**Product:** a kit for a small wired robot that mops a hard floor with household cloths and is steered from a hand-held remote.

**Who and why**
- Schools want a first robotics build for pupils of about ten that does a visible job.
- Pupils build it from prepared parts with hand tools in one 90-minute lesson.

**Use**
- Smooth indoor floors, damp cloths, runs of up to 30 minutes.
- Each cloth holds up to 50 g of water.
- Travels at 0.2 m/s or more while mopping.
- Pupils change cloths without tools.

**Size and mass**
- The robot, with cloths on and cable unplugged, fits a storage bay 420 mm wide, 200 mm deep and 200 mm high.
- Robot without remote and cable: 600 g at most, dry.
- Remote: within 100 x 70 x 45 mm, plugs excluded.

**Safety**
- Letting go of the controls cuts the drive and leaves nothing live on the robot.
- Anything that turns pushes with less than 10 N at its outer rim when a child stops it.

**Must work with**
- Cotton cloths 300 x 300 mm, about 1 mm thick.
- Our 12 V, 2 A plug adapter: 5.5 x 2.1 mm barrel, centre positive. The robot draws about 5 W when mopping.
- Our ten-way ribbon leads: 1.27 mm pitch, keyed sockets to IEC 60603-13, at least 1.2 m long.
- The range's M3 screws and 20 mm hole grid.

**Volume, cost and maker**
- 500 kits a year.
- Factory cost of €50 or less, without the adapter.
- The maker is a small teaching-kit workshop used to sheet metal and hand assembly.
- Product-specific tooling may cost €800 in total.
- Its cutting press takes soft sheet up to 12 mm thick.

## Design

**What a damp cloth asks of a drive**

At the 600 g limit with 100 g of water, the robot weighs 0.7 x 9.81 = 6.9 N. If two cloths share it, that is 3.4 N each. With a friction coefficient of 0.5, acting at a 52 mm rim, turning one cloth takes 0.5 x 3.4 x 0.052 = 0.09 N m. Weight saved therefore lowers the motor load as well as the carrying load. The other demands are geometric: the storage bay, and a cloth that has to wrap whatever it covers.

**Mopping and moving with the same two pads**

The obvious layout is two driven wheels towing a mop. It needs wheels that grip a floor the robot has just wetted, plus a separate mop carrier, and both cost money. I let two turning pads do both jobs. One pad alone would mainly spin the robot. Four pads in a square need two motors more, and two 104 mm discs one behind the other are already 208 mm deep, over the bay's 200 mm.

A level pad rubs equally on all sides, so its friction gives torque but no push. I lean each pad 3° with its outer edge low, so that it presses hardest there and drags the robot along. Turning the pads against each other drives it straight; turning them the same way spins it on the spot. At 6° the edge-to-edge drop would be 104 x sin 6° = 11 mm of a 16 mm sponge, leaving a narrow crescent to do the wiping.

**How large a disc one cloth can cover**

From its centre, the cloth runs under the sole, up the rim, back over the disc and up the hub to its tie. For a 104 mm disc that is 52 + 18.5 + 45.5 + 10.5 = 127 mm of the 150 mm available at mid-side. A 130 mm disc needs 153 mm and can't be tied.

The sponge is 16 mm deep. The press stops at 12 mm, so I stack two self-adhesive 8 mm rings. They are 104 mm outside and 68 mm inside, which moves the pressure outward. The disc is 1.5 mm ABS sheet. One steel-rule die is for the discs, if the maker's press takes ABS (to be asked), and another for the sponge. A moulded pad would break the tooling budget.

A turned acetal hub joins disc and motor. Its flange lies inside the sponge ring, 8 mm above the cloth, so no screw can touch the floor. The shaft's end stands in the bottom of the hub's bore and carries the weight; an M3 cross screw carries the torque.

**Strong enough to scrub, weak enough to grab**

I buy a 12 V, 100 rpm gearmotor with a 37 mm gearbox, in which four 26:10 stages give 45.7:1. At 66% efficiency, 11 mN m at the rotor becomes 0.011 x 45.7 x 0.66 = 0.33 N m stalled. At the rim that is 0.33 / 0.052 = 6.3 N. The same motor geared to 50 rpm would give about 12.7 N, over the limit, and half the speed.

The finished robot comes to about 470 g dry. Each damp pad then carries (0.47 + 0.10) x 9.81 / 2 = 2.8 N and, if the friction coefficient is 0.5, asks at most 0.5 x 2.8 x 0.052 = 0.073 N m, against 0.08 N m continuous. At 0.08 N m the pad turns at about 100 x (1 - 0.08 / 0.33) = 76 rpm and its rim runs at 0.41 m/s. The robot travels slower than that because the pad slips; I estimate 0.3 m/s.

The motor's own bush carries the pad. With the whole load at the rim, the tipping moment is 2.8 x 0.052 = 0.15 N m. Friction at the sole, 53 mm below the bush's middle, brings up to 0.5 x 2.8 x 0.053 = 0.07 N m more.

**A flat-sheet frame that keeps the lean**

A flat crossbar, 126 x 40 x 2 mm, carries a bent bracket at each end. The bracket drops, slants outward and ends in the motor's shelf. With straight legs the longest loose pleats of the two cloths could come within about 13 mm of each other; the slant adds 50 mm between the pads.

Bar and brackets hold about 29.4 cm³ of metal. That is 79 g in aluminium 5052 and 231 g in steel, which would take the robot to about 620 g. Stress is low: 2.8 N at the pad's outer edge, 100 mm from the leg's inner face, gives 0.28 N m, or 13 MPa across the leg's bolt holes, against a yield of about 190 MPa. Angle matters more. I estimate that frame, bushes and discs give back about 1° of the 3° under load.

Small steel cleats join bar and legs. A flange bent onto the leg would save the cleat, but its bolts would need threads in soft aluminium to stand as studs. Steel threads last better when pupils tighten the nuts again and again. As drawn, the leg's top edge butts against the bar. Its 3.6 mm holes alone would let it rock by 0.6 mm over 20 mm, or 1.7°, which would push the robot sideways. Cleats and brackets are gauged in pairs to half a degree, because the bends of both set the lean.

Laser cutting and a press brake need no dies made for this product. Powder coat protects the aluminium and zinc the cleats. Holes for clinched standoffs stay free of powder.

**Current down a ribbon**

Power comes in at the remote, which saves the mass of a battery. Four cores serve each motor, two to a pole, so a stalled motor's 0.5 A puts 0.25 A on each core, rated 1 A. The middle pair ends on a spare, dead header.

A board on the crossbar shares the cores out. Two screws hold it, and two nylon rests under the ribbon header take the push of plugging in. Motor plugs are keyed and latched. The right lead's slack is tied to its gearbox, over 10 mm from the turning cloth.

A pupil who keeps pressing against a jammed pad puts 12 x 0.5 = 6 W into a small motor, which could grow hot enough to burn a hand. So a bimetal thermal switch is glued to each motor's can and soldered to two posts on its board, in series with the winding. It opens at 50 °C, give or take 5 °C. Bare metal at 55 °C takes about ten seconds of touch to burn skin.

In the remote, two double-pole rockers reverse the motors and spring back to off. The case is two crossed channels of 1.5 mm aluminium, with the board clamped between standoffs. A moulded shell would be lighter to hold but needs a mould.

**Building it and changing cloths**

Boards come soldered, thermal switches fitted and standoffs clinched. The cleats' bolts are run tight first and stand as studs, so pupils slip on bar and brackets and turn only nuts. The junction board follows, then the motors from above, pads from below, cloths, plugs and tie. The remote is closed by four screws. Rubber bands hold the cloths; with a cloth off, one cross screw frees its pad.

**Against the brief**

- Storage bay: met. Under 380 mm wide with the longest pleat turned outward, at most 166 mm deep, 164 mm high.
- Robot mass: met by estimate, 470 g.
- Speed: to be tested; estimate 0.3 m/s.
- Thirty-minute runs: not shown. The torque, 0.073 of 0.08 N m, rests on a guessed friction coefficient; above 0.55 it's over the rating. A damp cloth's friction has to be measured before release, and motor heating tested.
- Power: met by estimate, 2 x 0.2 A x 12 V = 4.8 W.
- Rim force: met at the pad's rim, 6.3 N of 10 N. Within 33 mm of the axis it is over 10 N, and the hub's bare stem and screw turn there: a guard has to be added.
- Stop on release: met. Both poles open; there is no brake, so cloth friction stops the pads.
- Cable: met, about 1.5 m.
- Cloths, adapter and ribbon sockets: met. The cloth reaches its tie, and two stalled motors draw 1 A of the adapter's 2 A.
- M3 screws and hole grid: both met in the frame. The bar's holes are 20 mm apart both ways, across its middle too, and the holes in cleats and junction board match them. Set 2 mm further out, they would be 24 mm apart across the middle, and the range's parts couldn't bridge the two halves.
- Remote: met, 86 x 58 x 35 mm.
- Lesson build and cloth change: to be tested.
- Factory cost and tooling: not costed; both have to be priced against €50 and €800. Shared pads, bent sheet, two simple dies and bought motors serve it.

Several weak spots stay open. A damp pad bears on an estimated 64 mm of its width, so about 190 mm between the wiped strips stays dry and passes must overlap; the buyer has yet to be asked if that will do. Push varies with the bends; the drift that half a degree causes has to be worked out. With both rockers pressed forward, the robot leads with the side where the ribbon leaves, so the pupil has to keep the slack clear until the remote board is rewired to lead with the other side. Motors and boards are unsealed and need a splash cover and lacquer. Two stalled motors draw 1 A, between the fuse's 0.75 A hold and 1.5 A trip, so the fuse may never open, and if the rockers aren't released, only the thermal switches protect the motors. Each motor needs its own resettable fuse that carries 0.2 A and trips below 0.5 A. How hot the can gets before its switch opens, and whether the switch stays closed through a 30-minute run, are to be tested. The switch closes again as the can cools, so a pad whose rocker is still pressed starts again by itself, with at most the same 6.3 N at its rim. After a jam, such a fuse would hold it off until the rocker is released.

design.py (build123d, millimetres) builds the pieces and their assembly, and ends with product, the parts list, where each made piece names the folder of its shop programs. Its other words: bodies: what moves as one, the first standing still; joins: how the copies of a body hold; joints: a tree, each at 0 in the pose drawn; stops: copies that meet at the end of a range; couples: gears, screws, belts and cables; cables: drawn only; order: each copy with the way it comes from, and how far; show: about six seconds of the product at work; yearly: how many are made in a year; spec: the ratings, loads, sizes and flows of such a product; drives: what moves each axis; tools: tool points with their payload. Part 1 of 2:

FILE: design.py
"""Twin-pad mopping robot kit, steered over a ribbon cable from a two-rocker remote."""

from math import acos, cos, degrees, radians, sin, tan

from build123d import *


UP = (Align.CENTER, Align.CENTER, Align.MIN)
DOWN = (Align.CENTER, Align.CENTER, Align.MAX)

# ---- Frame
SHEET = 2  # aluminium of crossbar and brackets, and their inside bend radius
FRAME_W = 40
CORNER_R = 2
BOLT_HOLE = 3.4  # M3 clearance
BOLT_PITCH = 20  # the kit's hole grid
BAR_L = 126
BOLT_X = 2.5 * BOLT_PITCH  # so that the grid runs on across the crossbar's middle
SPARE_X = BOLT_X - BOLT_PITCH
SPARE_HOLE = 4.5
BOARD_SCREW_X = SPARE_X - BOLT_PITCH
BOARD_SCREW_Y = -BOLT_PITCH / 2
LEG_X = 62  # outer face of a bracket's upright leg
LEG_L, SLANT_L = 26, 50  # the leg's top edge butts against the crossbar, which squares it fore and aft
SHELF_IN, SHELF_OUT = 24, 26  # either side of the motor's axis
KNEE_BEND, SHELF_BEND = 30, 57
# The outer edges of the pads are low, which is what drives the robot. Brackets and cleats are each gauged in pairs to half a degree.
# The pads lean by 3; the robot's weight takes about 1 of that back in frame, bushes and discs
TILT = 90 - KNEE_BEND - SHELF_BEND
SIDE_BOLT_DROP = 11  # below the crossbar's underside
LEG_HOLE = 3.6  # M3 clearance, coarse, so that the leg's edge seats before its holes do
NOSE_HOLE = 14.5  # clears M14 after coating
CLEAT_T, CLEAT_W, CLEAT_TOP, CLEAT_SIDE = 1.5, 30, 15, 16
M3, M3_TAP_DRILL = 3, 2.5  # the frame bolts are run tight into the cleats first, and stand as studs for bar and legs
LOCK_D, LOCK_T = 6, 0.4  # captive toothed washers under the frame bolts' heads
STANDOFF_D = 4.2  # M3 self-clinching standoffs and their holes, which are kept free of powder
CLEAT_X = LEG_X - SHEET

# ---- Gearmotor; z = 0 is the face that stands on the shelf
GEARBOX_D, GEARBOX_H, GEARBOX_WALL, GEARBOX_FLOOR = 37, 24, 1.7, 2.5
PLATE_T = 2
PLATE_Z = GEARBOX_H - PLATE_T
NOSE_D, NOSE_L, BUSH_D, NOSE_WASHER_T = 14, 11, 9, 0.6  # M14 x 1 nose
SHAFT_D, SHAFT_END, SHAFT_CHAMFER, CROSS_HOLE = 6, -32, 0.5, -23  # shaft with an M3 cross hole
THRUST_T, CLIP_T, CLIP_GROOVE = 0.5, 0.7, 5  # DIN 6799 size 5
MODULE, PINION, WHEEL, SHIFT, BACKLASH = 0.5, 10, 26, 0.35, 0.04  # four like stages
STAGE = WHEEL / PINION
GEAR_OFFSET = MODULE * (PINION + WHEEL) / 2
PIN_D = 2  # gear pin, tail of the output shaft and rotor shaft
PINION_L, WHEEL_L, GEAR_HUB = 4.5, 3, 0.7
GEAR_Z, GEAR_STEP = 3.3, 4.15  # lowest compound gear, and from one to the next
CASE_SCREWS, CASE_SCREW_START, CASE_SCREW_R, CASE_SCREW_Z, CASE_BOSS_Z = 3, 60, 14, 2, 17
PIN_SEAT = 1  # plastic left under each end of the gear pin
MOTOR_SCREW_PITCH = 17
CAN_D, CAN_L, CAN_WALL = 32, 18.5, 1
CAN_TOP = GEARBOX_H + CAN_L
ROTOR_BUSH_D, ROTOR_BUSH_L = 5, 2.5
ROTOR_D, CORE_Z, CORE_L, POLES, POLE_W, MAGNET_ARC = 23, 28.5, 5.5, 3, 3, 130
COMMUTATOR_D, COMMUTATOR_Z, COMMUTATOR_L = 4.5, 36.5, 3.7
CAP_T, REAR_BOSS_D, TAG_R = 2, 8, 9
TAG, TAG_ANGLES = (0.3, 1.5), (135, 315)
VOLTS, MOTOR_OHMS = 12, 24  # 0.5 A stalled
MOTOR_CLOCK = (100, -25)  # where the left and the right lead plug point

# ---- Pad; z = 0 is the cloth's sole
PAD_DROP = 57  # from the shelf's top to the sole
CLOTH_T = 1
FOAM_D, FOAM_BORE = 104, 68
FOAM_T, FOAM_LAYERS = 8, 2  # two self-adhesive layers, as the die cuts 12 mm at most
DISC_D, DISC_T, DISC_BORE, DISC_HOLE = FOAM_D, 1.5, 11.4, 3.2
DISC_Z = CLOTH_T + FOAM_LAYERS * FOAM_T
HUB_D, HUB_H, HUB_BORE, HUB_HOLE, HUB_CHAMFER, HUB_ROOT = 11, 26, 6.1, 3.4, 0.5, 0.2
FLANGE_D, FLANGE_T = 28, 8  # under the disc, inside the sponge ring
DISC_SCREWS, DISC_SCREW_R, DISC_SCREW_START, PILOT = 3, 10.5, 60, 2.3
DRILL_POINT = tan(radians(90 - 118 / 2))
BORE_TIP = PAD_DROP + SHAFT_END - DISC_Z - (SHAFT_D / 2 - SHAFT_CHAMFER) * DRILL_POINT
HUB_SCREW_Z = PAD_DROP + CROSS_HOLE - DISC_Z
NECK_R, NECK_Z, BAND_CORD, BAND_BITE = HUB_D / 2 + CLOTH_T, 29, 2, 0.3  # where the cloth is gathered on the hub
# Folds of each cloth, a crease and a ridge in turn:
# angle at the rim, swirl toward the neck, rim radius, height of rim, of shoulder and of crown.
LEFT_FOLDS = [
    (-11, 0, 56, 15, 22, 23), (7, -3, 70, 15, 30, 30), (22, 0, 66, 21, 32, 32), (32, 6, 65, 25, 40, 41),
    (38, 10, 56, 15, 24, 25), (66, 2, 64, 18, 31, 34), (73, 2, 62, 14, 24, 26), (93, -4, 69, 19, 31, 36),
    (104, 0, 62, 14, 24, 26), (136, -14, 62, 17, 30, 34), (142, -10, 58, 15, 24, 26), (151, -8, 62, 24, 36, 37),
    (155, -3, 59, 15, 26, 27), (162, -1, 67, 28, 38, 37), (165, 4, 61, 17, 27, 27), (171, 6, 73, 28, 39, 37),
    (177, 6, 69, 19, 29, 28), (190, 3, 69, 19, 34, 37), (198, 0, 62, 14, 22, 24), (205, 0, 62, 12, 31, 38),
    (221, -6, 59, 15, 28, 34), (236, -10, 59, 12, 30, 39), (241, -9, 56, 15, 26, 34), (265, -23, 62, 12, 30, 40),
    (279, -29, 60, 14, 30, 39), (292, -34, 60, 12, 35, 41), (297, -24, 58, 15, 24, 23), (308, -12, 58, 12, 30, 26),
    (313, -3, 56, 15, 26, 24), (342, -4, 61, 12, 29, 28)]
RIGHT_FOLDS = [
    (2, -6, 56, 15, 22, 23), (12, -9, 75, 30, 40, 42), (24, -6, 64, 18, 27, 29), (30, -1, 65, 21, 33, 36),
    (48, -2, 61, 15, 25, 28), (54, 2, 62, 20, 32, 36), (76, 0, 56, 15, 24, 27), (94, -4, 83, 34, 44, 37),
    (102, -2, 79, 31, 39, 31), (112, 2, 75, 29, 41, 36), (126, 0, 58, 15, 23, 24), (136, 3, 61, 21, 34, 34),
    (150, 4, 62, 18, 28, 28), (163, 8, 68, 20, 33, 36), (190, 6, 58, 15, 22, 23), (204, 4, 59, 12, 30, 42),
    (240, 6, 56, 15, 27, 36), (246, 10, 59, 12, 30, 38), (268, 12, 58, 15, 27, 34), (290, 11, 60, 12, 29, 36),
    (299, 10, 56, 15, 24, 27), (330, -8, 80, 17, 36, 41), (335, -2, 74, 16, 26, 27), (340, 2, 77, 18, 30, 29)]
LEFT_LOOPS, RIGHT_LOOPS = [(0, 4), (22, 28)], [(0, 6), (16, 20)]  # pairs of creases where a band pinches the cloth on the rim

# ---- Boards and connectors
PCB_T, PITCH, POST, POST_HOLE, TAIL = 1.6, 2.54, 0.64, 1, 3  # 2.54 mm headers with square posts
CONTACT = POST - 0.04  # a socket's contact grips the post
JUNCTION_W, JUNCTION_L, JUNCTION_Y, SPACER_H, PCB_HOLE = 40, 42, -5, 3, 3.2
RIBBON_HEADER_Y = 10.5
LEAD_HEADER_X, LEAD_HEADER_Y, SPARE_HEADER_Y = 14.5, -17, -20.5
HEADER_H, POST_L, WIRE_D = 2.5, 6, 1.4
# The motor leads' plugs and headers are polarised and friction-locked, to the sizes of the KK 254 series
KEYED_W, KEYED_H, KEYED_POST_L, KEYED_HOLE = 5.8, 3.2, 7.5, 1.2
KEY_W, KEY_T, KEY_H, KEY_PLAY, CATCH, CATCH_Z = PITCH, 0.9, 8.5, 0.2, 0.3, 6.5  # the wall behind the posts, and its catch
PLUG_W, PLUG_T, PLUG_L, PLUG_BACK = 5.6, 4.8, 12.8, 1.5  # the contacts lie nearer the back, so a plug turned round meets the wall
MOTOR_BOARD_D, MOTOR_BOARD_HOLE, MOTOR_BOARD_Z = 30, 8.6, CAN_TOP + 2.5
TIE_W, TIE_T, TIE_Z, TIE_ANGLE = 2.5, 1, 12, -40
TAG_HOLE, TAG_PAD, BEAD_H, ANGLE_HEADER_R, ANGLE_REACH = 1.8, 3.4, 1.2, 8.5, 1.5
LINK_HEADER_R, LINK_HEADER_ANGLE, CAPACITOR_R, CAPACITOR_ANGLE = 13, 70, 9.5, 260
SWITCH_L, SWITCH_W, SWITCH_T, SWITCH_LEAD = 15, 6.5, 3.5, 0.6  # thermal switch on the motor can, beside the link header
LATCH_L, LATCH_W, LATCH_WALL_H, LATCH_EAR_H = 32, 8.8, 12.5, 27.5  # IEC 60603-13, ten ways
LATCH_PIN_D, LATCH_PIN_X, LATCH_PIN_Z, EAR_W = 2, 12.5, 15, 5
SOCKET_L, SOCKET_W, SOCKET_Z, SOCKET_TOP = 17.3, 6, 6, 21
WAYS, RIBBON_PITCH, RIBBON_T = 10, 1.27, 1
RIBBON_IN_Z, RIBBON_OUT_Z = 14, 18  # through the contacts, and back under the strain relief

# ---- Remote
REMOTE_AT = (256, -54, 0)
CASE_L, CASE_W, CASE_T, CASE_PLAY = 86, 58, 1.5, 0.3  # two crossed channels of sheet, bent to a radius of their thickness
TRAY_STANDOFF_H, LID_STANDOFF_H = 6, 14  # from the sheets' outer faces; the board is clamped between them
REMOTE_BOARD_L, REMOTE_BOARD_W = 78, 50
REMOTE_BOARD_TOP = TRAY_STANDOFF_H + PCB_T
CASE_H = REMOTE_BOARD_TOP + LID_STANDOFF_H
TRAY_L, TRAY_H, LID_H = CASE_L - 2 * (CASE_T + CASE_PLAY), CASE_H - CASE_T - CASE_PLAY, CASE_H - CASE_PLAY
REMOTE_SCREW_X, REMOTE_SCREW_Y = 66, 38
ROCKER_X, ROCKER_Y, REMOTE_HEADER_Y = 19, -8, 16
ROCKER_W, ROCKER_L, ROCKER_PIVOT, ROCKER_THROW = 13, 19, -1.5, 12
ROCKER_H, BEZEL_W, BEZEL_H, WINDOW_PLAY = 12, 1, 2, 0.5  # the rockers stand on the board, and the lid lifts off over them
ROCKER_PINS, ROCKER_HOLE = (6, 7), 1.6
ROCKER_WINDOW = tuple(size + 2 * (BEZEL_W + WINDOW_PLAY) for size in (ROCKER_W, ROCKER_L))
LATCH_WINDOW, WINDOW_R = (50, LATCH_W + 2), 0.8  # long enough for the ears to swing out by 45 degrees and lift the socket
JACK_W, JACK_L, JACK_H, JACK_HOLE = 9, 14.4, 11, 1.6  # barrel jack 5.5 x 2.1
JACK_PINS = [(0, 13.7), (0, 7.7), (4.7, 10.7)]  # centre, sleeve and switch, from the jack's mouth
JACK_Y = -CASE_W / 2 + 0.5
NOTCH_W, NOTCH_Z = JACK_W + 2 * WINDOW_PLAY, REMOTE_BOARD_TOP - WINDOW_PLAY

# ---- Places that follow from the sizes
SEAT_X = LEG_X + SLANT_L * sin(radians(KNEE_BEND)) + SHELF_IN * cos(radians(TILT))
SEAT_Z = PAD_DROP * cos(radians(TILT)) + FOAM_D / 2 * sin(radians(TILT))
BAR_Z = SEAT_Z + SHELF_IN * sin(radians(TILT)) + SLANT_L * cos(radians(KNEE_BEND)) + LEG_L
JUNCTION_Z = BAR_Z + SHEET + SPACER_H
SIDES = (-1, 1)
ENDS = [Rot(0, 0, 180), Rot(0, 0, 0)]
SEATS = [Pos(side * SEAT_X, 0, SEAT_Z) * Rot(0, side * TILT, 0) for side in SIDES]
MOTORS = [seat * Rot(0, 0, clock) for seat, clock in zip(SEATS, MOTOR_CLOCK)]
PADS = [seat * Pos(0, 0, -PAD_DROP) for seat in SEATS]
HUBS = [motor * Pos(0, 0, DISC_Z - PAD_DROP) for motor in MOTORS]
MOTOR_BOARDS = [motor * Pos(0, 0, MOTOR_BOARD_Z) for motor in MOTORS]
JUNCTION = Pos(0, 0, JUNCTION_Z)
REMOTE = Pos(*REMOTE_AT)
REMOTE_POSTS = [REMOTE * place for place in GridLocations(REMOTE_SCREW_X, REMOTE_SCREW_Y, 2, 2)]
ROCKERS = [REMOTE * Pos(side * ROCKER_X, ROCKER_Y, REMOTE_BOARD_TOP + ROCKER_H) for side in SIDES]
RIBBON_ENDS = [JUNCTION * Pos(0, RIBBON_HEADER_Y, PCB_T), REMOTE * Pos(0, REMOTE_HEADER_Y, REMOTE_BOARD_TOP)]
LEAD_HEADERS = [Pos(side * LEAD_HEADER_X, LEAD_HEADER_Y, PCB_T) * Rot(0, 0, 90) for side in SIDES]
SPARE_HEADER = Pos(0, SPARE_HEADER_Y, PCB_T)
ANGLE_HEADER = Pos(ANGLE_HEADER_R, 0, PCB_T) * Rot(0, 0, 90)
LINK_HEADER = Rot(0, 0, LINK_HEADER_ANGLE) * Pos(LINK_HEADER_R, 0, PCB_T) * Rot(0, 0, 90)
BOARD_PLUGS = [JUNCTION * header * Pos(0, 0, KEYED_H) for header in LEAD_HEADERS]
MOTOR_PLUGS = [board * ANGLE_HEADER * Pos(0, -ANGLE_REACH - KEYED_H, KEYED_W / 2) * Rot(90, 0, 0) for board in MOTOR_BOARDS]


def polar(r, angle, z=0):
    return (r * cos(radians(angle)), r * sin(radians(angle)), z)


# ---------------------------------------------------------------- Frame

def make_crossbar():
    with BuildPart() as bar:
        with BuildSketch():
            RectangleRounded(BAR_L, FRAME_W, CORNER_R)
            with GridLocations(2 * BOLT_X, BOLT_PITCH, 2, 2):
                Circle(BOLT_HOLE / 2, mode=Mode.SUBTRACT)
            with GridLocations(2 * SPARE_X, BOLT_PITCH, 2, 2):
                Circle(SPARE_HOLE / 2, mode=Mode.SUBTRACT)
            for y, d in ((BOARD_SCREW_Y, STANDOFF_D), (-BOARD_SCREW_Y, BOLT_HOLE)):  # for the board's standoffs and rests
                with Locations((0, y)), GridLocations(2 * BOARD_SCREW_X, 0, 2, 1):
                    Circle(d / 2, mode=Mode.SUBTRACT)
        extrude(amount=SHEET)
    return bar.part


def make_motor_bracket():
    """The origin is the motor's seat; the shelf runs outward along x."""
    slant = Vector(-cos(radians(SHELF_BEND)), sin(radians(SHELF_BEND)))
    leg = Vector(-sin(radians(TILT)), cos(radians(TILT)))
    foot = Vector(-SHELF_IN, 0)
    knee = foot + slant * SLANT_L
    top = knee + leg * LEG_L
    with BuildPart() as bracket:
        with BuildSketch(Plane.XZ):
            with BuildLine():
                FilletPolyline((SHELF_OUT, 0), foot, knee, top, radius=SHEET)
                offset(amount=SHEET, side=Side.LEFT)
            make_face()
        extrude(amount=FRAME_W / 2, both=True)
        across_sheet = [e for e in bracket.edges().filter_by(GeomType.LINE) if abs(e.length - SHEET) < 0.01]
        fillet(across_sheet, CORNER_R)
        Hole(NOSE_HOLE / 2)
        bolts = top - leg * SIDE_BOLT_DROP
        with BuildSketch(Plane((bolts.X, 0, bolts.Y), x_dir=(0, 1, 0), z_dir=(leg.Y, 0, -leg.X))):
            with GridLocations(BOLT_PITCH, 0, 2, 1):
                Circle(LEG_HOLE / 2)
        extrude(amount=-SHEET, mode=Mode.SUBTRACT)
    return bracket.part


def make_cleat():
    """The origin is the outer corner; the angle joins the upright bolts to the sideways ones, and is tapped for all four."""
    with BuildPart() as cleat:
        with BuildSketch(Plane.XZ) as section:
            Polygon((0, 0), (-CLEAT_TOP, 0), (-CLEAT_TOP, -CLEAT_T), (-CLEAT_T, -CLEAT_T), (-CLEAT_T, -CLEAT_SIDE), (0, -CLEAT_SIDE), align=None)
            fillet(section.vertices().sort_by_distance((0, 0, 0))[1], CLEAT_T)
            fillet(section.vertices().sort_by_distance((0, 0, 0))[0], 2 * CLEAT_T)
        extrude(amount=CLEAT_W / 2, both=True)
        fillet(cleat.edges().filter_by(Axis.Z).group_by(Axis.X)[0] + cleat.edges().filter_by(Axis.X).group_by(Axis.Z)[0], CORNER_R)
        with Locations((BOLT_X - CLEAT_X, 0, 0)), GridLocations(0, BOLT_PITCH, 1, 2):
            Hole(M3 / 2)
        with Locations(Plane.YZ * Pos(0, -SIDE_BOLT_DROP)), GridLocations(BOLT_PITCH, 0, 2, 1):
            Hole(M3 / 2)
    return cleat.part


# ---------------------------------------------------------------- Pads

def make_pad_hub():
    """z = 0 is the flange's face under the disc; the shaft's end stops in the cone of the bore, and the cross screw drives."""
    r, bore = HUB_D / 2, HUB_BORE / 2
    with BuildPart() as hub:
        with BuildSketch(Plane.XZ) as section:
            Polygon((0, -FLANGE_T), (FLANGE_D / 2, -FLANGE_T), (FLANGE_D / 2, 0), (r, 0), (r, HUB_H), (bore, HUB_H),
                    (bore, BORE_TIP + bore * DRILL_POINT), (0, BORE_TIP), align=None)
            chamfer(section.vertices().group_by(Axis.Y)[-1] + section.vertices().sort_by_distance((FLANGE_D / 2, 0, 0))[:1], HUB_CHAMFER)
            fillet(section.vertices().sort_by_distance((r, 0, 0))[0], HUB_ROOT)
        revolve(axis=Axis.Z)
        with PolarLocations(DISC_SCREW_R, DISC_SCREWS, DISC_SCREW_START):
            Hole(PILOT / 2)
        with Locations(Plane.YZ * Pos(0, HUB_SCREW_Z)):
            Hole(HUB_HOLE / 2)
    return hub.part


def make_pad_disc():
    """Backs the sponge; the hub's stem centres it, and three screws hold it on the flange."""
    with BuildPart() as disc:
        with BuildSketch():
            Circle(DISC_D / 2)
            Circle(DISC_BORE / 2, mode=Mode.SUBTRACT)
            with PolarLocations(DISC_SCREW_R, DISC_SCREWS, DISC_SCREW_START):
                Circle(DISC_HOLE / 2, mode=Mode.SUBTRACT)
        extrude(amount=DISC_T)
    return disc.part


def make_foam_facing():
    with BuildPart() as foam:
        Cylinder(FOAM_D / 2, FOAM_T, align=UP)
        Hole(FOAM_BORE / 2)
    return foam.part


def fold_line(fold, inset=0.0):
    """Control points (radius, angle, height) of one fold, from the sole's edge round the rim to the neck; inset moves them into the cloth."""
    angle, swirl, rim, rim_z, shoulder_z, crown_z = fold
    sole = FOAM_D / 2
    line = [Vector(r, z) for r, z in (
        (sole, 0), (sole + 6, 0), (rim, 0.6 * rim_z), (rim, rim_z), (rim, shoulder_z + 2), (0.75 * rim, shoulder_z + 2), (0.5 * rim, crown_z),
        (20, crown_z + 2), (13, crown_z - 2), (NECK_R, NECK_Z - 9), (NECK_R, NECK_Z - 5), (NECK_R, NECK_Z))]
    inward = [Vector(0, 0, 1).cross(b - a).normalized() for a, b in zip([line[0], *line], [*line[1:], line[-1]])]
    swirled = (0, 0, 0, 0, 0, 0.4, 0.7, 1, 1, 1, 1, 1)
    return [(p.X + inset * n.X, angle + swirl * part, p.Y + inset * n.Y) for p, n, part in zip(line, inward, swirled)]


def flank(crease, ridge, inset):
    """The control net of one side of a pleat: it leaves the crease steeply and rounds over on the ridge."""
    net = []
    for (r0, a0, z0), (r1, a1, z1) in zip(fold_line(crease, inset), fold_line(ridge, inset)):
        handle = 4 / 3 * tan(radians(a1 - a0) / 4)
        rising = Vector(polar((r0 + r1) / 2, a0, z0 + 0.6 * (z1 - z0))) + Vector(polar(r0 * handle, a0 + 90))
        cresting = Vector(polar(r1 + 0.15 * (r0 - r1), a1, z1)) - Vector(polar(r1 * handle, a1 + 90))
        net.append([polar(r0, a0, z0), rising, cresting, polar(r1, a1, z1)])
    return net


def cloth(folds):
    """A skin of even thickness: a flat sole, and pleats that run round the rim to the neck."""
    closed = [*folds, (folds[0][0] + 360, *folds[0][1:])]
    faces, soles = [], ([], [])
    for k, pair in enumerate(zip(closed, closed[1:])):
        nets = [flank(*(pair[::-1] if k % 2 else pair), inset) for inset in (0, CLOTH_T)]
        for net, sole in zip(nets, soles):
            faces += [Face.make_bezier_surface(net[:4]), Face.make_bezier_surface(net[3:])]
            sole.append(Edge.make_bezier(*net[0]))
        faces.append(Face.make_bezier_surface([net[-1] for net in nets]))
    faces += [Face(Wire(sole)) for sole in soles]
    with BuildPart() as wrap:
        add(Solid(Shell(faces)))
    return wrap.part


def make_white_cloth():
    return cloth(LEFT_FOLDS)


def make_blue_cloth():
    return cloth(RIGHT_FOLDS)


def make_rubber_band():
    with BuildPart() as band:
        Torus(NECK_R + BAND_CORD / 2 - BAND_BITE, BAND_CORD / 2)
    return band.part


# ---------------------------------------------------------------- Gearmotor: one bought unit

def gear_outline(teeth, shift):
    """Involute spur teeth of 20 degrees, the first on +x."""
    pitch_r = MODULE * teeth / 2
    base, root, tip = pitch_r * cos(radians(20)), pitch_r + MODULE * (shift - 1.25), pitch_r + MODULE * (shift + 1)

    def unrolled(r):
        pressure = acos(min(base / r, 1))
        return degrees(tan(pressure) - pressure)

    def half(r):
        return 90 / teeth + degrees((MODULE * shift * tan(radians(20)) - BACKLASH / 2) / pitch_r) + unrolled(pitch_r) - unrolled(r)

    with BuildSketch() as outline:
        with BuildLine():
            for k in range(teeth):
                at = 360 * k / teeth
                for way in SIDES:
                    Line(polar(root, at + way * half(root)), polar(base, at + way * half(base)))
                    ThreePointArc(*[polar(r, at + way * half(r)) for r in (base, (base + tip) / 2, tip)])
                Line(polar(tip, at - half(tip)), polar(tip, at + half(tip)))
                Line(polar(root, at + half(root)), polar(root, at + 360 / teeth - half(root)))
        make_face()
    return outline.sketch


def gear_train():
    """Places of the three compound gears and the motor pinion, each turned to mesh with the wheel below it."""
    places, angle = [], 0
    for k in range(4):
        toward = 180 * (k % 2)
        angle = toward + 180 - (angle - toward) * STAGE + 180 / PINION
        places.append(Pos(GEAR_OFFSET * (1 - k % 2), 0, GEAR_Z + k * GEAR_STEP) * Rot(0, 0, angle))
    return places


def make_gear_housing():
    with BuildPart() as housing:
        Cylinder(GEARBOX_D / 2, PLATE_Z, align=UP)
        fillet(housing.edges().sort_by(Axis.Z)[0], 0.8)
        Cylinder(NOSE_D / 2, NOSE_L, align=DOWN)
        chamfer(housing.edges().sort_by(Axis.Z)[0], 0.6)
        with BuildSketch(Plane.XY.offset(GEARBOX_FLOOR)):
            Circle(GEARBOX_D / 2 - GEARBOX_WALL)
        extrude(amount=PLATE_Z, mode=Mode.SUBTRACT)
        with PolarLocations(CASE_SCREW_R, CASE_SCREWS, CASE_SCREW_START):
            Cylinder(3.2, CASE_BOSS_Z, align=UP)
            Cylinder(1.1, CASE_BOSS_Z, align=UP, mode=Mode.SUBTRACT)
            Cylinder(2.2, CASE_SCREW_Z, align=UP, mode=Mode.SUBTRACT)
        with Locations((GEAR_OFFSET, 0, PIN_SEAT)):
            Cylinder(2, GEAR_Z - PIN_SEAT - 0.05, align=UP)
            Cylinder(PIN_D / 2, GEAR_Z, align=UP, mode=Mode.SUBTRACT)
        Hole(BUSH_D / 2)
    return housing.part


def make_motor_plate():
    with BuildPart() as plate:
        with Locations((0, 0, PLATE_Z)):
            Cylinder(GEARBOX_D / 2, PLATE_T, align=UP)
            fillet(plate.edges().sort_by(Axis.Z)[-1], 0.8)
            with PolarLocations(CASE_SCREW_R, CASE_SCREWS, CASE_SCREW_START):
                Cylinder(2.7, PLATE_Z - CASE_BOSS_Z, align=DOWN)
            with Locations((GEAR_OFFSET, 0)):
                Cylinder(2, 2.1, align=DOWN)
        with Locations((0, 0, GEARBOX_H - PIN_SEAT)):
            with PolarLocations(CASE_SCREW_R, CASE_SCREWS, CASE_SCREW_START):
                Cylinder(1, GEARBOX_H, align=DOWN, mode=Mode.SUBTRACT)
            with Locations((GEAR_OFFSET, 0)):
                Cylinder(PIN_D / 2, GEARBOX_H, align=DOWN, mode=Mode.SUBTRACT)
        Cylinder(ROTOR_BUSH_D / 2 + CAN_WALL, GEARBOX_H, align=UP, mode=Mode.SUBTRACT)
        with GridLocations(0, MOTOR_SCREW_PITCH, 1, 2):
            Cylinder(1.1, GEARBOX_H, align=UP, mode=Mode.SUBTRACT)
    return plate.part


def make_nose_bush():
    with BuildPart() as bush:
        with Locations((0, 0, -NOSE_L)):
            Cylinder(BUSH_D / 2, NOSE_L + GEARBOX_FLOOR + 0.3, align=UP)
        Hole(SHAFT_D / 2 + 0.02)
    return bush.part


def make_output_shaft():
    shoulder = GEAR_Z + GEAR_STEP - 0.05
    with BuildPart() as shaft:
        with Locations((0, 0, SHAFT_END)):
            Cylinder(SHAFT_D / 2, shoulder - SHAFT_END, align=UP)
        chamfer(shaft.edges().sort_by(Axis.Z)[0], SHAFT_CHAMFER)
        with Locations((0, 0, shoulder)):
            Cylinder(PIN_D / 2, 2 * GEAR_STEP - 0.1, align=UP)
        with BuildSketch(Plane.XY.offset(-NOSE_L - THRUST_T)):
            Circle(SHAFT_D)
            Circle(CLIP_GROOVE / 2, mode=Mode.SUBTRACT)
        extrude(amount=-CLIP_T, mode=Mode.SUBTRACT)
        with BuildSketch(Plane.XY.offset(shoulder)):  # flat that drives the output gear
            with Locations((SHAFT_D / 2, 0)):
                Rectangle(1, SHAFT_D)
        extrude(amount=-PINION_L, mode=Mode.SUBTRACT)
        with Locations(Plane.YZ * Pos(0, CROSS_HOLE)):
            Hole(1.5)
    return shaft.part


def make_shaft_clip():
    with BuildPart() as clip:
        with BuildSketch():
            Circle(5.5)
            Circle(CLIP_GROOVE / 2, mode=Mode.SUBTRACT)
            Rectangle(SHAFT_D, 4.1, align=(Align.MIN, Align.CENTER), mode=Mode.SUBTRACT)
        extrude(amount=CLIP_T)
    return clip.part


def make_output_gear():
    teeth = gear_outline(WHEEL, -SHIFT)
    with BuildPart() as gear:
        extrude(teeth, amount=PINION_L)
        with BuildSketch():
            Circle(SHAFT_D / 2)
            with Locations((SHAFT_D / 2, 0)):
                Rectangle(1, SHAFT_D, mode=Mode.SUBTRACT)
        extrude(amount=PINION_L, mode=Mode.SUBTRACT)
    return gear.part


def make_compound_gear():
    pinion, wheel = gear_outline(PINION, SHIFT), gear_outline(WHEEL, -SHIFT)
    with BuildPart() as gear:
        extrude(pinion, amount=PINION_L)
        extrude(Pos(0, 0, PINION_L) * wheel, amount=WHEEL_L)
        with Locations((0, 0, PINION_L + WHEEL_L)):
            Cylinder(2, GEAR_HUB, align=UP)
        Hole(PIN_D / 2 + 0.03)
    return gear.part


def make_motor_pinion():
    teeth = gear_outline(PINION, SHIFT)
    with BuildPart() as pinion:
        extrude(teeth, amount=PINION_L)
        Hole(PIN_D / 2)
    return pinion.part


def make_gear_pin():
    with BuildPart() as pin:
        Cylinder(PIN_D / 2, GEARBOX_H - 2 * PIN_SEAT, align=UP)
        chamfer(pin.edges().filter_by(GeomType.CIRCLE), 0.3)
    return pin.part


def make_motor_can():
    with BuildPart() as can:
        with Locations((0, 0, GEARBOX_H)):
            Cylinder(CAN_D / 2, CAN_L, align=UP)
            fillet(can.edges().sort_by(Axis.Z)[0], 1)
            Cylinder(ROTOR_BUSH_D / 2 + CAN_WALL, PLATE_T, align=DOWN)
        with Locations((0, 0, GEARBOX_H + CAN_WALL)):
            Cylinder(CAN_D / 2 - CAN_WALL, CAN_L, align=UP, mode=Mode.SUBTRACT)
        Hole(ROTOR_BUSH_D / 2)
        with GridLocations(0, MOTOR_SCREW_PITCH, 1, 2):
            Hole(1)
    return can.part


def make_magnet():
    with BuildPart() as magnet:
        with BuildSketch(Plane.XZ):
            with Locations((ROTOR_D / 2 + 0.4, CORE_Z + CORE_L / 2)):
                Rectangle((CAN_D - ROTOR_D) / 2 - CAN_WALL - 0.4, CORE_L + 6, align=(Align.MIN, Align.CENTER))
        revolve(axis=Axis.Z, revolution_arc=MAGNET_ARC)
    return magnet.part


def make_rotor():
    """Shaft and three-pole lamination stack; z = 0 is still the gearbox's face."""
    with BuildPart() as rotor:
        with BuildSketch(Plane.XY.offset(CORE_Z)):
            Circle(ROTOR_D / 2)
            Circle(ROTOR_D / 2 - 1.5, mode=Mode.SUBTRACT)
            with PolarLocations(ROTOR_D / 2, POLES, 180 / POLES):
                Rectangle(5, 2.5, mode=Mode.SUBTRACT)
            with PolarLocations(0, POLES):
                Rectangle(ROTOR_D / 2 - 1, POLE_W, align=(Align.MIN, Align.CENTER))
            Circle(3)
        extrude(amount=CORE_L)
        with Locations((0, 0, GEAR_Z + 3 * GEAR_STEP)):
            Cylinder(PIN_D / 2, CAN_TOP + 1.5 - GEAR_Z - 3 * GEAR_STEP, align=UP)
    return rotor.part


def make_winding():
    with BuildPart() as coil:
        with BuildSketch(Plane.YZ.offset(3.2)):
            with Locations((0, CORE_Z + CORE_L / 2)):
                RectangleRounded(POLE_W + 5, CORE_L + 4.4, 2.2)
                Rectangle(POLE_W, CORE_L, mode=Mode.SUBTRACT)
        extrude(amount=5.6)
    return coil.part


def make_commutator():
    with BuildPart() as commutator:
        with BuildSketch(Plane.XY.offset(COMMUTATOR_Z)):
            Circle(COMMUTATOR_D / 2)
            Circle(PIN_D / 2, mode=Mode.SUBTRACT)
            with PolarLocations(COMMUTATOR_D / 2, POLES, 180 / POLES):
                Rectangle(1, 0.3, mode=Mode.SUBTRACT)
        extrude(amount=COMMUTATOR_L)
    return commutator.part


def make_end_cap():
    with BuildPart() as cap:
        with Locations((0, 0, CAN_TOP)):
            Cylinder(CAN_D / 2 - CAN_WALL, CAP_T, align=DOWN)
            Cylinder(REAR_BOSS_D / 2, MOTOR_BOARD_Z + PCB_T + 0.5 - CAN_TOP, align=UP)
            fillet(cap.edges().sort_by(Axis.Z)[-1], 1)
            with PolarLocations(TAG_R, 2, TAG_ANGLES[0]):  # posts that carry the motor board
                Box(3, 4, MOTOR_BOARD_Z - CAN_TOP, align=UP)
                Box(*TAG, 4 * CAP_T, mode=Mode.SUBTRACT)
        with Locations((0, 0, CAN_TOP - CAP_T)):
            Cylinder(ROTOR_BUSH_D / 2, ROTOR_BUSH_L, align=UP, mode=Mode.SUBTRACT)
            Cylinder(PIN_D / 2 + 0.3, CAP_T + 1.6, align=UP, mode=Mode.SUBTRACT)
    return cap.part


def make_brush():
    """A leaf that lies on the commutator, in one with the tag that stands out of the end cap."""
    with BuildPart() as brush:
        with Locations((TAG_R, 0, COMMUTATOR_Z + 1)):
            Box(*TAG, MOTOR_BOARD_Z + PCB_T + 1.5 - COMMUTATOR_Z - 1, align=UP)
        with BuildSketch(Plane.XY.offset(COMMUTATOR_Z + 1)):
            with Locations((TAG_R, 0)):
                Rectangle(0.3, COMMUTATOR_D / 2, align=(Align.CENTER, Align.MIN))
            with Locations((TAG_R + 0.15, COMMUTATOR_D / 2)):
                Rectangle(TAG_R + 2, 0.2, align=(Align.MAX, Align.MIN))
        extrude(amount=2)
    return brush.part


# ---------------------------------------------------------------- Boards and connectors

def make_junction_board():
    with BuildPart() as board:
        with BuildSketch():
            with Locations((0, JUNCTION_Y)):
                Rectangle(JUNCTION_W, JUNCTION_L)
            with Locations((0, BOARD_SCREW_Y)), GridLocations(2 * BOARD_SCREW_X, 0, 2, 1):
                Circle(PCB_HOLE / 2, mode=Mode.SUBTRACT)
            with Locations((0, RIBBON_HEADER_Y)), GridLocations(PITCH, PITCH, WAYS // 2, 2):
                Circle(POST_HOLE / 2, mode=Mode.SUBTRACT)
            for headers, d in ((LEAD_HEADERS, KEYED_HOLE), ([SPARE_HEADER], POST_HOLE)):
                with Locations(*[Pos(0, 0, -PCB_T) * header for header in headers]), GridLocations(PITCH, 0, 2, 1):
                    Circle(d / 2, mode=Mode.SUBTRACT)
        extrude(amount=PCB_T)
    return board.part


def make_motor_board():
    with BuildPart() as board:
        with BuildSketch():
            Circle(MOTOR_BOARD_D / 2)
            Circle(MOTOR_BOARD_HOLE / 2, mode=Mode.SUBTRACT)
            with PolarLocations(TAG_R, 2, TAG_ANGLES[0]):
                Circle(TAG_HOLE / 2, mode=Mode.SUBTRACT)
            for header, d in ((ANGLE_HEADER, KEYED_HOLE), (LINK_HEADER, POST_HOLE)):
                with Locations(Pos(0, 0, -PCB_T) * header), GridLocations(PITCH, 0, 2, 1):
                    Circle(d / 2, mode=Mode.SUBTRACT)
        extrude(amount=PCB_T)
    return board.part


def make_pin_header():
    with BuildPart() as header:
        Box(2 * PITCH, PITCH, HEADER_H, align=UP)
        chamfer(header.edges().filter_by(Axis.Z), 0.3)
        with Locations((0, 0, -TAIL)), GridLocations(PITCH, 0, 2, 1):
            Box(POST, POST, TAIL + HEADER_H + POST_L, align=UP)
    return header.part


def keyed_body():
    """Base and key wall of a polarised header; z = 0 is the face that the plug stops on."""
    inner = KEY_T - KEYED_W / 2
    with BuildPart() as body:
        Box(2 * PITCH, KEYED_W, KEYED_H, align=DOWN)
        with BuildSketch(Plane.YZ):
            Polygon((inner - KEY_T, 0), (inner, 0), (inner, CATCH_Z), (-PLUG_BACK - 0.1, CATCH_Z + 0.4), (inner - 0.3, KEY_H), (inner - KEY_T, KEY_H), align=None)
        extrude(amount=KEY_W / 2, both=True)
    return body.part


def make_lead_header():
    body = keyed_body()
    with BuildPart() as header:
        with Locations((0, 0, KEYED_H)):
            add(body)
        with Locations((0, 0, -TAIL)), GridLocations(PITCH, 0, 2, 1):
            Box(POST, POST, TAIL + KEYED_H + KEYED_POST_L, align=UP)
    return header.part


def make_angle_header():
    """The same header lying down, its key wall on the board."""
    body = keyed_body()
    with BuildPart() as header:
        with Locations(Pos(0, -ANGLE_REACH - KEYED_H, KEYED_W / 2) * Rot(90, 0, 0)):
            add(body)
        with Locations((0, 0, KEYED_W / 2 + POST / 2)), GridLocations(PITCH, 0, 2, 1):
            Box(POST, POST, TAIL + KEYED_W / 2 + POST / 2, align=DOWN)
            Box(POST, ANGLE_REACH + KEYED_H + KEYED_POST_L, POST, align=(Align.CENTER, Align.MAX, Align.MAX))
    return header.part


def make_lead_plug():
    """Two-way crimp housing. Its ribs straddle the header's wall and its ramp snaps under the catch, so it goes on one way only."""
    ramp = -PLUG_BACK - 0.1 - CATCH
    with BuildPart() as plug:
        with Locations((0, -PLUG_BACK)):
            Box(PLUG_W, PLUG_T, PLUG_L, align=(Align.CENTER, Align.MIN, Align.MIN))
            Box(PLUG_W, KEYED_W / 2 - PLUG_BACK, CATCH_Z, align=(Align.CENTER, Align.MAX, Align.MIN))
            Box(KEY_W + 2 * KEY_PLAY, KEYED_W, CATCH_Z, align=(Align.CENTER, Align.MAX, Align.MIN), mode=Mode.SUBTRACT)
        chamfer(plug.edges().group_by(Axis.Z)[0], 0.3)
        with BuildSketch(Plane.YZ):
            Polygon((-PLUG_BACK, CATCH_Z + 0.4), (ramp, CATCH_Z), (-PLUG_BACK, CATCH_Z - 2), align=None)
        extrude(amount=KEY_W / 2, both=True)
        with GridLocations(PITCH, 0, 2, 1):
            Box(CONTACT, CONTACT, KEYED_POST_L + 0.2, align=UP, mode=Mode.SUBTRACT)
            with Locations((0, 0, PLUG_L)):
                Cylinder(WIRE_D / 2 + 0.15, 4.5, align=DOWN, mode=Mode.SUBTRACT)
            with Locations((0, PLUG_T - PLUG_BACK, 5)):  # windows of the contacts' catches
                Box(1.4, 0.8, 3, mode=Mode.SUBTRACT)
    return plug.part


def make_solder_bead():
    """The solder that stands round a motor's tag on its board."""
    with BuildPart() as bead:
        Cylinder(TAG_PAD / 2, BEAD_H, align=UP)
        fillet(bead.edges().sort_by(Axis.Z)[-1], 0.75 * BEAD_H)
        Box(*TAG, BEAD_H, align=UP, mode=Mode.SUBTRACT)
    return bead.part


def make_thermal_switch():
    """Lies along the motor can in a bed of heat-conducting glue; its leads end on the link header's posts. z = 0 is the gearbox's face."""
    middle_z, lead_x, lead_z = GEARBOX_H + CAN_L / 2, (CAN_D + SWITCH_T) / 2, MOTOR_BOARD_Z + PCB_T + HEADER_H + 2
    with BuildPart() as switch:
        with Locations((CAN_D / 2 + SWITCH_T, 0, middle_z)):
            Box(SWITCH_T + 0.5, SWITCH_W, SWITCH_L, align=(Align.MAX, Align.CENTER, Align.CENTER))
        Cylinder(CAN_D / 2, CAN_TOP, align=UP, mode=Mode.SUBTRACT)
        with Locations((lead_x, 0, lead_z)), GridLocations(0, PITCH, 1, 2):
            Box(SWITCH_LEAD, SWITCH_LEAD, lead_z - middle_z, align=DOWN)
            Box(lead_x - LINK_HEADER_R - POST / 2, SWITCH_LEAD, SWITCH_LEAD, align=(Align.MAX, Align.CENTER, Align.MAX))
    return switch.part


def make_ribbon_header():
    """Ten-way latch header to IEC 60603-13; the two ears hook over the socket's strain relief."""
    inner, outer = SOCKET_L / 2 + 0.25, LATCH_L / 2
    with BuildPart() as header:
        Box(LATCH_L - 2, LATCH_W, LATCH_WALL_H, align=UP)
        with BuildSketch(Plane.XZ):  # end towers
            Polygon((inner, 3), (outer - 1, 3), (outer, 6), (outer, 14), (outer - 1, 18), (inner, 18), align=None)
            mirror(about=Plane.YZ)
        extrude(amount=LATCH_W / 2, both=True)
        with BuildSketch(Plane.XZ):  # latch ears
            Polygon((inner + 0.3, 18), (outer - 1.5, 18), (outer - 2.5, 22), (outer - 2.2, LATCH_EAR_H), (outer - 3.8, LATCH_EAR_H), (inner + 1.6, 23.5),
                    (inner - 0.7, SOCKET_TOP + 0.7), (inner - 0.7, SOCKET_TOP), (inner + 0.3, SOCKET_TOP), align=None)
            mirror(about=Plane.YZ)
        extrude(amount=EAR_W / 2, both=True)
        with Locations(Plane.XZ * Pos(0, LATCH_PIN_Z)), GridLocations(2 * LATCH_PIN_X, 0, 2, 1):
            Hole(LATCH_PIN_D / 2)
        with Locations((0, 0, SOCKET_Z)):
            Box(2 * inner, SOCKET_W + 0.4, LATCH_WALL_H - SOCKET_Z, align=UP, mode=Mode.SUBTRACT)
            with Locations((0, -LATCH_W / 2)):  # keyway
                Box(4.1, 4, LATCH_WALL_H, align=UP, mode=Mode.SUBTRACT)
        with Locations((0, 0, -TAIL)), GridLocations(PITCH, PITCH, WAYS // 2, 2):
            Box(POST, POST, TAIL + SOCKET_Z + POST_L, align=UP)
    return header.part


def make_latch_pin():
    """An ear's pivot, headed on both faces of the header's tower."""
    with BuildPart() as pin:
        Cylinder(LATCH_PIN_D / 2, LATCH_W)
        with Locations((0, 0, LATCH_W / 2)):
            Cone(0.65 * LATCH_PIN_D, 0.5 * LATCH_PIN_D, 0.3, align=UP)
        mirror(about=Plane.XY)
    return pin.part


def make_ribbon_socket():
    """Keyed insulation-displacement socket with its strain relief; z = 0 is the board's top."""
    with BuildPart() as socket:
        with Locations((0, 0, SOCKET_Z)):
            Box(SOCKET_L, SOCKET_W, SOCKET_TOP - SOCKET_Z, align=UP)
            chamfer(socket.edges().group_by(Axis.Z)[0], 0.4)
            with Locations((0, -SOCKET_W / 2)):
                Box(3.7, 2, POST_L, align=UP)
            with GridLocations(PITCH, PITCH, WAYS // 2, 2):
                Box(CONTACT, CONTACT, POST_L + 0.5, align=UP, mode=Mode.SUBTRACT)
        with Locations((0, 0, RIBBON_IN_Z), (0, 0, RIBBON_OUT_Z)):
            Box(WAYS * RIBBON_PITCH, 2 * SOCKET_W, RIBBON_T, mode=Mode.SUBTRACT)
    return socket.part


def make_ribbon_fold():
    """The ribbon's end: through the socket's contacts, up its front and back under the strain relief."""
    rise = RIBBON_OUT_Z - RIBBON_IN_Z
    with BuildPart() as fold:
        with BuildSketch(Plane.YZ) as section:
            with Locations((SOCKET_W / 2, RIBBON_IN_Z + rise / 2)):
                Rectangle(SOCKET_W + RIBBON_T + 0.6, rise + RIBBON_T, align=(Align.MAX, Align.CENTER))
                fillet(section.vertices().group_by(Axis.X)[0], RIBBON_T + 0.5)
                Rectangle(SOCKET_W + 0.6, rise - RIBBON_T, align=(Align.MAX, Align.CENTER), mode=Mode.SUBTRACT)
        extrude(amount=WAYS * RIBBON_PITCH / 2, both=True)
    return fold.part


# ---------------------------------------------------------------- Remote

def channel(span, height, length, plane):
    """Sheet bent to a U that stands on z = 0, with its section in that plane and round corners on its walls."""
    with BuildPart() as bent:
        with BuildSketch(plane) as section:
            Rectangle(span, height, align=(Align.CENTER, Align.MIN))
            fillet(section.vertices().group_by(Axis.Y)[0], 2 * CASE_T)
            with Locations((0, CASE_T)):
                RectangleRounded(span - 2 * CASE_T, 2 * height, CASE_T, align=(Align.CENTER, Align.MIN), mode=Mode.SUBTRACT)
        extrude(amount=length / 2, both=True)
        fillet(bent.edges().group_by(Axis.Z)[-1].filter_by(Axis((0, 0, 0), plane.x_dir)), CORNER_R)
    return bent.part


def make_remote_tray():
    """Floor, front and back of the remote."""
    blank = channel(CASE_W, TRAY_H, TRAY_L, Plane.YZ)
    with BuildPart() as tray:
        add(blank)
        with GridLocations(REMOTE_SCREW_X, REMOTE_SCREW_Y, 2, 2):
            Hole(STANDOFF_D / 2)
        with BuildSketch(Plane.XZ), Locations((0, NOTCH_Z)):  # notch for the supply jack
            RectangleRounded(NOTCH_W, TRAY_H, WINDOW_R, align=(Align.CENTER, Align.MIN))
        extrude(amount=CASE_W, mode=Mode.SUBTRACT)
        fillet(tray.edges().group_by(Axis.Z)[-1].filter_by(Axis.Y), WINDOW_R)
    return tray.part


def make_remote_lid():
    """Top and ends of the remote; z = 0 is its top face."""
    blank = channel(CASE_L, LID_H, CASE_W, Plane.XZ)
    with BuildPart() as lid:
        add(blank, rotation=(180, 0, 0))
        with BuildSketch():
            with GridLocations(REMOTE_SCREW_X, REMOTE_SCREW_Y, 2, 2):
                Circle(STANDOFF_D / 2)
            with Locations((0, ROCKER_Y)), GridLocations(2 * ROCKER_X, 0, 2, 1):
                RectangleRounded(*ROCKER_WINDOW, WINDOW_R)
            with Locations((0, REMOTE_HEADER_Y)):
                RectangleRounded(*LATCH_WINDOW, WINDOW_R)
        extrude(amount=-CASE_T, mode=Mode.SUBTRACT)
    return lid.part


def make_remote_board():
    with BuildPart() as board:
        with BuildSketch():
            RectangleRounded(REMOTE_BOARD_L, REMOTE_BOARD_W, 3)
            with GridLocations(REMOTE_SCREW_X, REMOTE_SCREW_Y, 2, 2):
                Circle(PCB_HOLE / 2, mode=Mode.SUBTRACT)
            with Locations((0, REMOTE_HEADER_Y)), GridLocations(PITCH, PITCH, WAYS // 2, 2):
                Circle(POST_HOLE / 2, mode=Mode.SUBTRACT)
            with Locations(*[(side * ROCKER_X, ROCKER_Y) for side in SIDES]), GridLocations(*ROCKER_PINS, 2, 3):
                Circle(ROCKER_HOLE / 2, mode=Mode.SUBTRACT)
            with Locations(*[(x, JACK_Y + y) for x, y in JACK_PINS]):
                Circle(JACK_HOLE / 2, mode=Mode.SUBTRACT)
        extrude(amount=PCB_T)
    return board.part


def make_rocker_case():
    """z = 0 is the bezel's underside; six pins go down through the board."""
    with BuildPart() as case:
        Box(ROCKER_W + 2 * BEZEL_W, ROCKER_L + 2 * BEZEL_W, BEZEL_H, align=UP)
        chamfer(case.edges().group_by(Axis.Z)[-1], 0.8)
        Box(ROCKER_W, ROCKER_L, ROCKER_H, align=DOWN)
        with Locations((0, 0, ROCKER_PIVOT - 1.52)):
            Box(ROCKER_W - 2.6, ROCKER_L - 2.6, 10, align=UP, mode=Mode.SUBTRACT)
        with Locations(Plane.YZ * Pos(0, ROCKER_PIVOT)):
            Hole(1.03)
        with Locations((0, 0, -ROCKER_H)), GridLocations(*ROCKER_PINS, 2, 3):
            Box(1.2, 0.6, TAIL, align=DOWN)
    return case.part


def make_rocker():
    heel = -1.5 + 6.85 * tan(radians(ROCKER_THROW))
    with BuildPart() as rocker:
        with BuildSketch(Plane.YZ):
            with BuildLine():
                Polyline((-7, 7), (-7, heel), (-0.15, -1.5), (0.15, -1.5), (7, heel), (7, 7))
                ThreePointArc((7, 7), (0, 5.2), (-7, 7))
            make_face()
        extrude(amount=ROCKER_W / 2 - 1.5, both=True)
        Cylinder(1, ROCKER_W - 0.4, rotation=(0, 90, 0))
    return rocker.part


def make_supply_jack():
    """The origin is under the mouth, on the board's top."""
    with BuildPart() as jack:
        Box(JACK_W, 3.5, JACK_H, align=(Align.CENTER, Align.MIN, Align.MIN))
        Box(JACK_W, JACK_L, 6.5, align=(Align.CENTER, Align.MIN, Align.MIN))
        with BuildSketch(Plane.XZ):
            with Locations((0, 6.5)):
                Circle(4)
        extrude(amount=-JACK_L)
        with BuildSketch(Plane.XZ):
            with Locations((0, 6.5)):
                Circle(3.15)
                Circle(1, mode=Mode.SUBTRACT)
        extrude(amount=-10, mode=Mode.SUBTRACT)
        with Locations(*[(x, y, 1) for x, y in JACK_PINS]):
            Box(1, 1, TAIL + 1, align=DOWN)
    return jack.part


# ---------------------------------------------------------------- Standard parts

def pan_screw(d, length, head_d, head_h, point=0.0):
    """ISO 7045 pan head with a cross recess; with a point, a thread-forming screw."""
    with BuildPart() as screw:
        Cylinder(head_d / 2, head_h, align=UP)
        fillet(screw.edges().sort_by(Axis.Z)[-1], 0.5 * head_h)
        Cylinder(d / 2, length, align=DOWN)
        if point:
            chamfer(screw.edges().sort_by(Axis.Z)[0], point)
        else:
            chamfer(screw.edges().sort_by(Axis.Z)[0], 0.12 * d)
        with Locations((0, 0, head_h)), PolarLocations(0, 2, 0, 180):
            Box(0.55 * head_d, 0.12 * head_d, 0.55 * head_h, align=DOWN, mode=Mode.SUBTRACT)
    return screw.part


def hex_nut(d, flats, height):
    with BuildPart() as nut:
        with BuildSketch():
            RegularPolygon(flats / 2, 6, major_radius=False)
            Circle(d / 2, mode=Mode.SUBTRACT)
        extrude(amount=height)
        with BuildSketch(Plane.XZ):
            edge = 0.06 * flats
            Polygon((0, 0), (flats / 2 - 0.02, 0), (0.6 * flats, edge), (0.6 * flats, height - edge), (flats / 2 - 0.02, height), (0, height), align=None)
        revolve(axis=Axis.Z, mode=Mode.INTERSECT)
    return nut.part


def ring(bore, outside, height):
    with BuildPart() as part:
        Cylinder(outside / 2, height, align=UP)
        Hole(bore / 2)
    return part.part


def frame_bolt(length):
    """M3 pan head with a captive toothed washer; z = 0 is the washer's face."""
    screw = pan_screw(M3, length, 5.6, 2.4)
    with BuildPart() as bolt:
        Cylinder(LOCK_D / 2, LOCK_T, align=UP)
        with Locations((0, 0, LOCK_T)):
            add(screw)
    return bolt.part


def make_board_rest():
    # Stands in the crossbar's hole under each end of the ribbon's header, and takes the push of plugging in
    with BuildPart() as rest:
        Cylinder(3, SPACER_H, align=UP)
        Cylinder(1.55, SHEET, align=DOWN)
        chamfer(rest.edges().sort_by(Axis.Z)[0], 0.4)
    return rest.part


def make_lead_tie():
    with BuildPart() as tie:
        with BuildSketch():
            for grown, mode in ((TIE_T, Mode.ADD), (0, Mode.SUBTRACT)):
                Circle(GEARBOX_D / 2 + grown, mode=mode)
                with Locations(polar(GEARBOX_D / 2 - 2, TIE_ANGLE)):
                    Circle(4 + grown, mode=mode)
        extrude(amount=TIE_W / 2, both=True)
        with Locations((0, GEARBOX_D / 2, 0)):
            Box(4, 3.5, TIE_W + 2, align=(Align.CENTER, Align.MIN, Align.CENTER))
    return tie.part

FLIP = Rot(180, 0, 0)
GEARS = gear_train()
BOLT_YS = (-BOLT_PITCH / 2, BOLT_PITCH / 2)
FRAME_BOLTS = {"Upright bolt": 10, "Side bolt": 12}

if __name__ == "__main__":
    bracket, cleat, disc, foam, band = make_motor_bracket(), make_cleat(), make_pad_disc(), make_foam_facing(), make_rubber_band()
    m3x6, m3x10, m3x20 = (pan_screw(M3, length, 5.6, 2.4) for length in (6, 10, 20))
    upright_bolt, side_bolt = (frame_bolt(length) for length in FRAME_BOLTS.values())
    m3_nut, pad_hub = hex_nut(M3, 5.5, 2.4), make_pad_hub()
    nose_nut, nose_washer, spacer = hex_nut(NOSE_D, 21, 7), ring(NOSE_D + 0.3, 22, NOSE_WASHER_T), ring(M3, STANDOFF_D, SHEET + SPACER_H)
    housing, plate, nose_bush, shaft, clip = make_gear_housing(), make_motor_plate(), make_nose_bush(), make_output_shaft(), make_shaft_clip()
    output_gear, compound_gear, pinion, gear_pin = make_output_gear(), make_compound_gear(), make_motor_pinion(), make_gear_pin()
    can, magnet, rotor, winding, commutator, end_cap, brush = make_motor_can(), make_magnet(), make_rotor(), make_winding(), make_commutator(), make_end_cap(), make_brush()
    thrust_washer, rotor_bush = ring(SHAFT_D + 0.1, 11, THRUST_T), ring(PIN_D + 0.03, ROTOR_BUSH_D, ROTOR_BUSH_L)
    m2x20, m2x3, tapping = pan_screw(2, 20, 4, 1.6), pan_screw(2, 3, 4, 1.6), pan_screw(2.9, 9.5, 5.5, 2.4, 1.1)
    motor_board, pin_header, angle_header, lead_plug = make_motor_board(), make_pin_header(), make_angle_header(), make_lead_plug()
    ribbon_header, ribbon_socket, ribbon_fold = make_ribbon_header(), make_ribbon_socket(), make_ribbon_fold()
    rocker_case, rocker, thermal_switch = make_rocker_case(), make_rocker(), make_thermal_switch()
    lead_header, latch_pin, solder_bead, board_rest = make_lead_header(), make_latch_pin(), make_solder_bead(), make_board_rest()
    tray_standoff, lid_standoff = ring(M3, STANDOFF_D, TRAY_STANDOFF_H), ring(PCB_HOLE, STANDOFF_D, LID_STANDOFF_H)
    assembly = Compound(children=[
        Pos(0, 0, BAR_Z) * make_crossbar(),  # Crossbar-1
        *[end * Pos(CLEAT_X, 0, BAR_Z) * cleat for end in ENDS],  # Cleat
        *[end * SEATS[1] * bracket for end in ENDS],  # Motor bracket
        *[end * Pos(BOLT_X, y, BAR_Z - CLEAT_T) * FLIP * upright_bolt for end in ENDS for y in BOLT_YS],  # Upright bolt
        *[end * Pos(BOLT_X, y, BAR_Z + SHEET) * m3_nut for end in ENDS for y in BOLT_YS],  # Upright nut
        *[end * Pos(CLEAT_X - CLEAT_T, y, BAR_Z - SIDE_BOLT_DROP) * Rot(0, -90, 0) * side_bolt for end in ENDS for y in BOLT_YS],  # Side bolt
        *[end * Pos(LEG_X, y, BAR_Z - SIDE_BOLT_DROP) * Rot(0, 90, 0) * m3_nut for end in ENDS for y in BOLT_YS],  # Side nut
        JUNCTION * make_junction_board(),  # Junction board-1
        *[Pos(side * BOARD_SCREW_X, BOARD_SCREW_Y, BAR_Z) * spacer for side in SIDES],  # Board spacer
        *[Pos(side * BOARD_SCREW_X, BOARD_SCREW_Y, JUNCTION_Z + PCB_T) * m3x6 for side in SIDES],  # Board screw
        *[Pos(side * BOARD_SCREW_X, -BOARD_SCREW_Y, BAR_Z + SHEET) * board_rest for side in SIDES],  # Board rest
        *[JUNCTION * place * lead_header for place in LEAD_HEADERS],  # Lead header
        *[board * LINK_HEADER * pin_header for board in MOTOR_BOARDS],  # Pin header
        JUNCTION * SPARE_HEADER * pin_header,  # Pin header-3
        *[board * ANGLE_HEADER * angle_header for board in MOTOR_BOARDS],  # Angle header
        *[board * motor_board for board in MOTOR_BOARDS],  # Motor board
        *[board * Rot(0, 0, a) * Pos(TAG_R, 0, PCB_T) * solder_bead for board in MOTOR_BOARDS for a in TAG_ANGLES],  # Solder bead
        *[m * Rot(0, 0, LINK_HEADER_ANGLE) * thermal_switch for m in MOTORS],  # Thermal switch
        *[place * lead_plug for place in (*BOARD_PLUGS, *MOTOR_PLUGS)],  # Lead plug
        *[place * ribbon_header for place in RIBBON_ENDS],  # Ribbon header
        *[place * Pos(side * LATCH_PIN_X, 0, LATCH_PIN_Z) * Rot(90, 0, 0) * latch_pin for place in RIBBON_ENDS for side in SIDES],  # Latch pin
        *[place * ribbon_socket for place in RIBBON_ENDS],  # Ribbon socket
        *[place * ribbon_fold for place in RIBBON_ENDS],  # Ribbon fold
        *[m * housing for m in MOTORS],  # Gear housing
        *[m * plate for m in MOTORS],  # Motor plate
        *[m * place * Pos(0, 0, CASE_SCREW_Z) * FLIP * m2x20 for m in MOTORS for place in PolarLocations(CASE_SCREW_R, CASE_SCREWS, CASE_SCREW_START)],  # Gearbox screw
        *[m * nose_bush for m in MOTORS],  # Nose bush
        *[m * Pos(0, 0, -NOSE_L - THRUST_T) * thrust_washer for m in MOTORS],  # Thrust washer
        *[m * Pos(0, 0, -NOSE_L - THRUST_T - CLIP_T) * clip for m in MOTORS],  # Shaft clip
        *[m * shaft for m in MOTORS],  # Output shaft
        *[m * Pos(0, 0, GEAR_Z + GEAR_STEP - PINION_L - 0.05) * output_gear for m in MOTORS],  # Output gear
        *[m * Pos(GEAR_OFFSET, 0, PIN_SEAT) * gear_pin for m in MOTORS],  # Gear pin
        *[m * GEARS[0] * compound_gear for m in MOTORS],  # Third gear
        *[m * GEARS[1] * compound_gear for m in MOTORS],  # Second gear
        *[m * GEARS[2] * compound_gear for m in MOTORS],  # First gear
        *[m * GEARS[3] * pinion for m in MOTORS],  # Motor pinion
        *[m * can for m in MOTORS],  # Motor can
        *[m * Pos(0, side * MOTOR_SCREW_PITCH / 2, PLATE_Z) * FLIP * m2x3 for m in MOTORS for side in SIDES],  # Motor screw
        *[m * Rot(0, 0, a + 90 - MAGNET_ARC / 2) * magnet for m in MOTORS for a in TAG_ANGLES],  # Magnet
        *[m * Pos(0, 0, z) * rotor_bush for m in MOTORS for z in (PLATE_Z, CAN_TOP - CAP_T)],  # Rotor bush
        *[m * rotor for m in MOTORS],  # Rotor
        *[m * place * winding for m in MOTORS for place in PolarLocations(0, POLES)],  # Winding
        *[m * commutator for m in MOTORS],  # Commutator
        *[m * end_cap for m in MOTORS],  # End cap
        *[m * Rot(0, 0, a) * brush for m in MOTORS for a in TAG_ANGLES],  # Brush
        *[seat * Pos(0, 0, -SHEET) * FLIP * nose_washer for seat in SEATS],  # Nose washer
        *[seat * Pos(0, 0, -SHEET - NOSE_WASHER_T) * FLIP * nose_nut for seat in SEATS],  # Nose nut
        SEATS[1] * Pos(0, 0, TIE_Z) * make_lead_tie(),  # Lead tie-1
        *[hub * pad_hub for hub in HUBS],  # Pad hub
        *[hub * disc for hub in HUBS],  # Pad disc
        *[hub * place * Pos(0, 0, DISC_T) * tapping for hub in HUBS for place in PolarLocations(DISC_SCREW_R, DISC_SCREWS, DISC_SCREW_START)],  # Disc screw
        *[hub * Pos(HUB_D / 2, 0, HUB_SCREW_Z) * Rot(0, 90, 0) * m3x10 for hub in HUBS],  # Hub screw
        *[pad * Pos(0, 0, DISC_Z - (layer + 1) * FOAM_T) * foam for pad in PADS for layer in range(FOAM_LAYERS)],  # Foam facing
        PADS[0] * make_white_cloth(),  # White cloth-1
        PADS[1] * make_blue_cloth(),  # Blue cloth-1
        *[pad * Pos(0, 0, NECK_Z - BAND_CORD * 0.75) * band for pad in PADS],  # Rubber band
        REMOTE * make_remote_tray(),  # Remote tray-1
        REMOTE * Pos(0, 0, CASE_H) * make_remote_lid(),  # Remote lid-1
        REMOTE * Pos(0, 0, TRAY_STANDOFF_H) * make_remote_board(),  # Remote board-1
        REMOTE * Pos(0, JACK_Y, REMOTE_BOARD_TOP) * make_supply_jack(),  # Supply jack-1
        *[place * rocker_case for place in ROCKERS],  # Rocker case
        *[place * Pos(0, 0, ROCKER_PIVOT) * rocker for place in ROCKERS],  # Rocker
        *[post * tray_standoff for post in REMOTE_POSTS],  # Tray standoff
        *[post * Pos(0, 0, REMOTE_BOARD_TOP) * lid_standoff for post in REMOTE_POSTS],  # Lid standoff
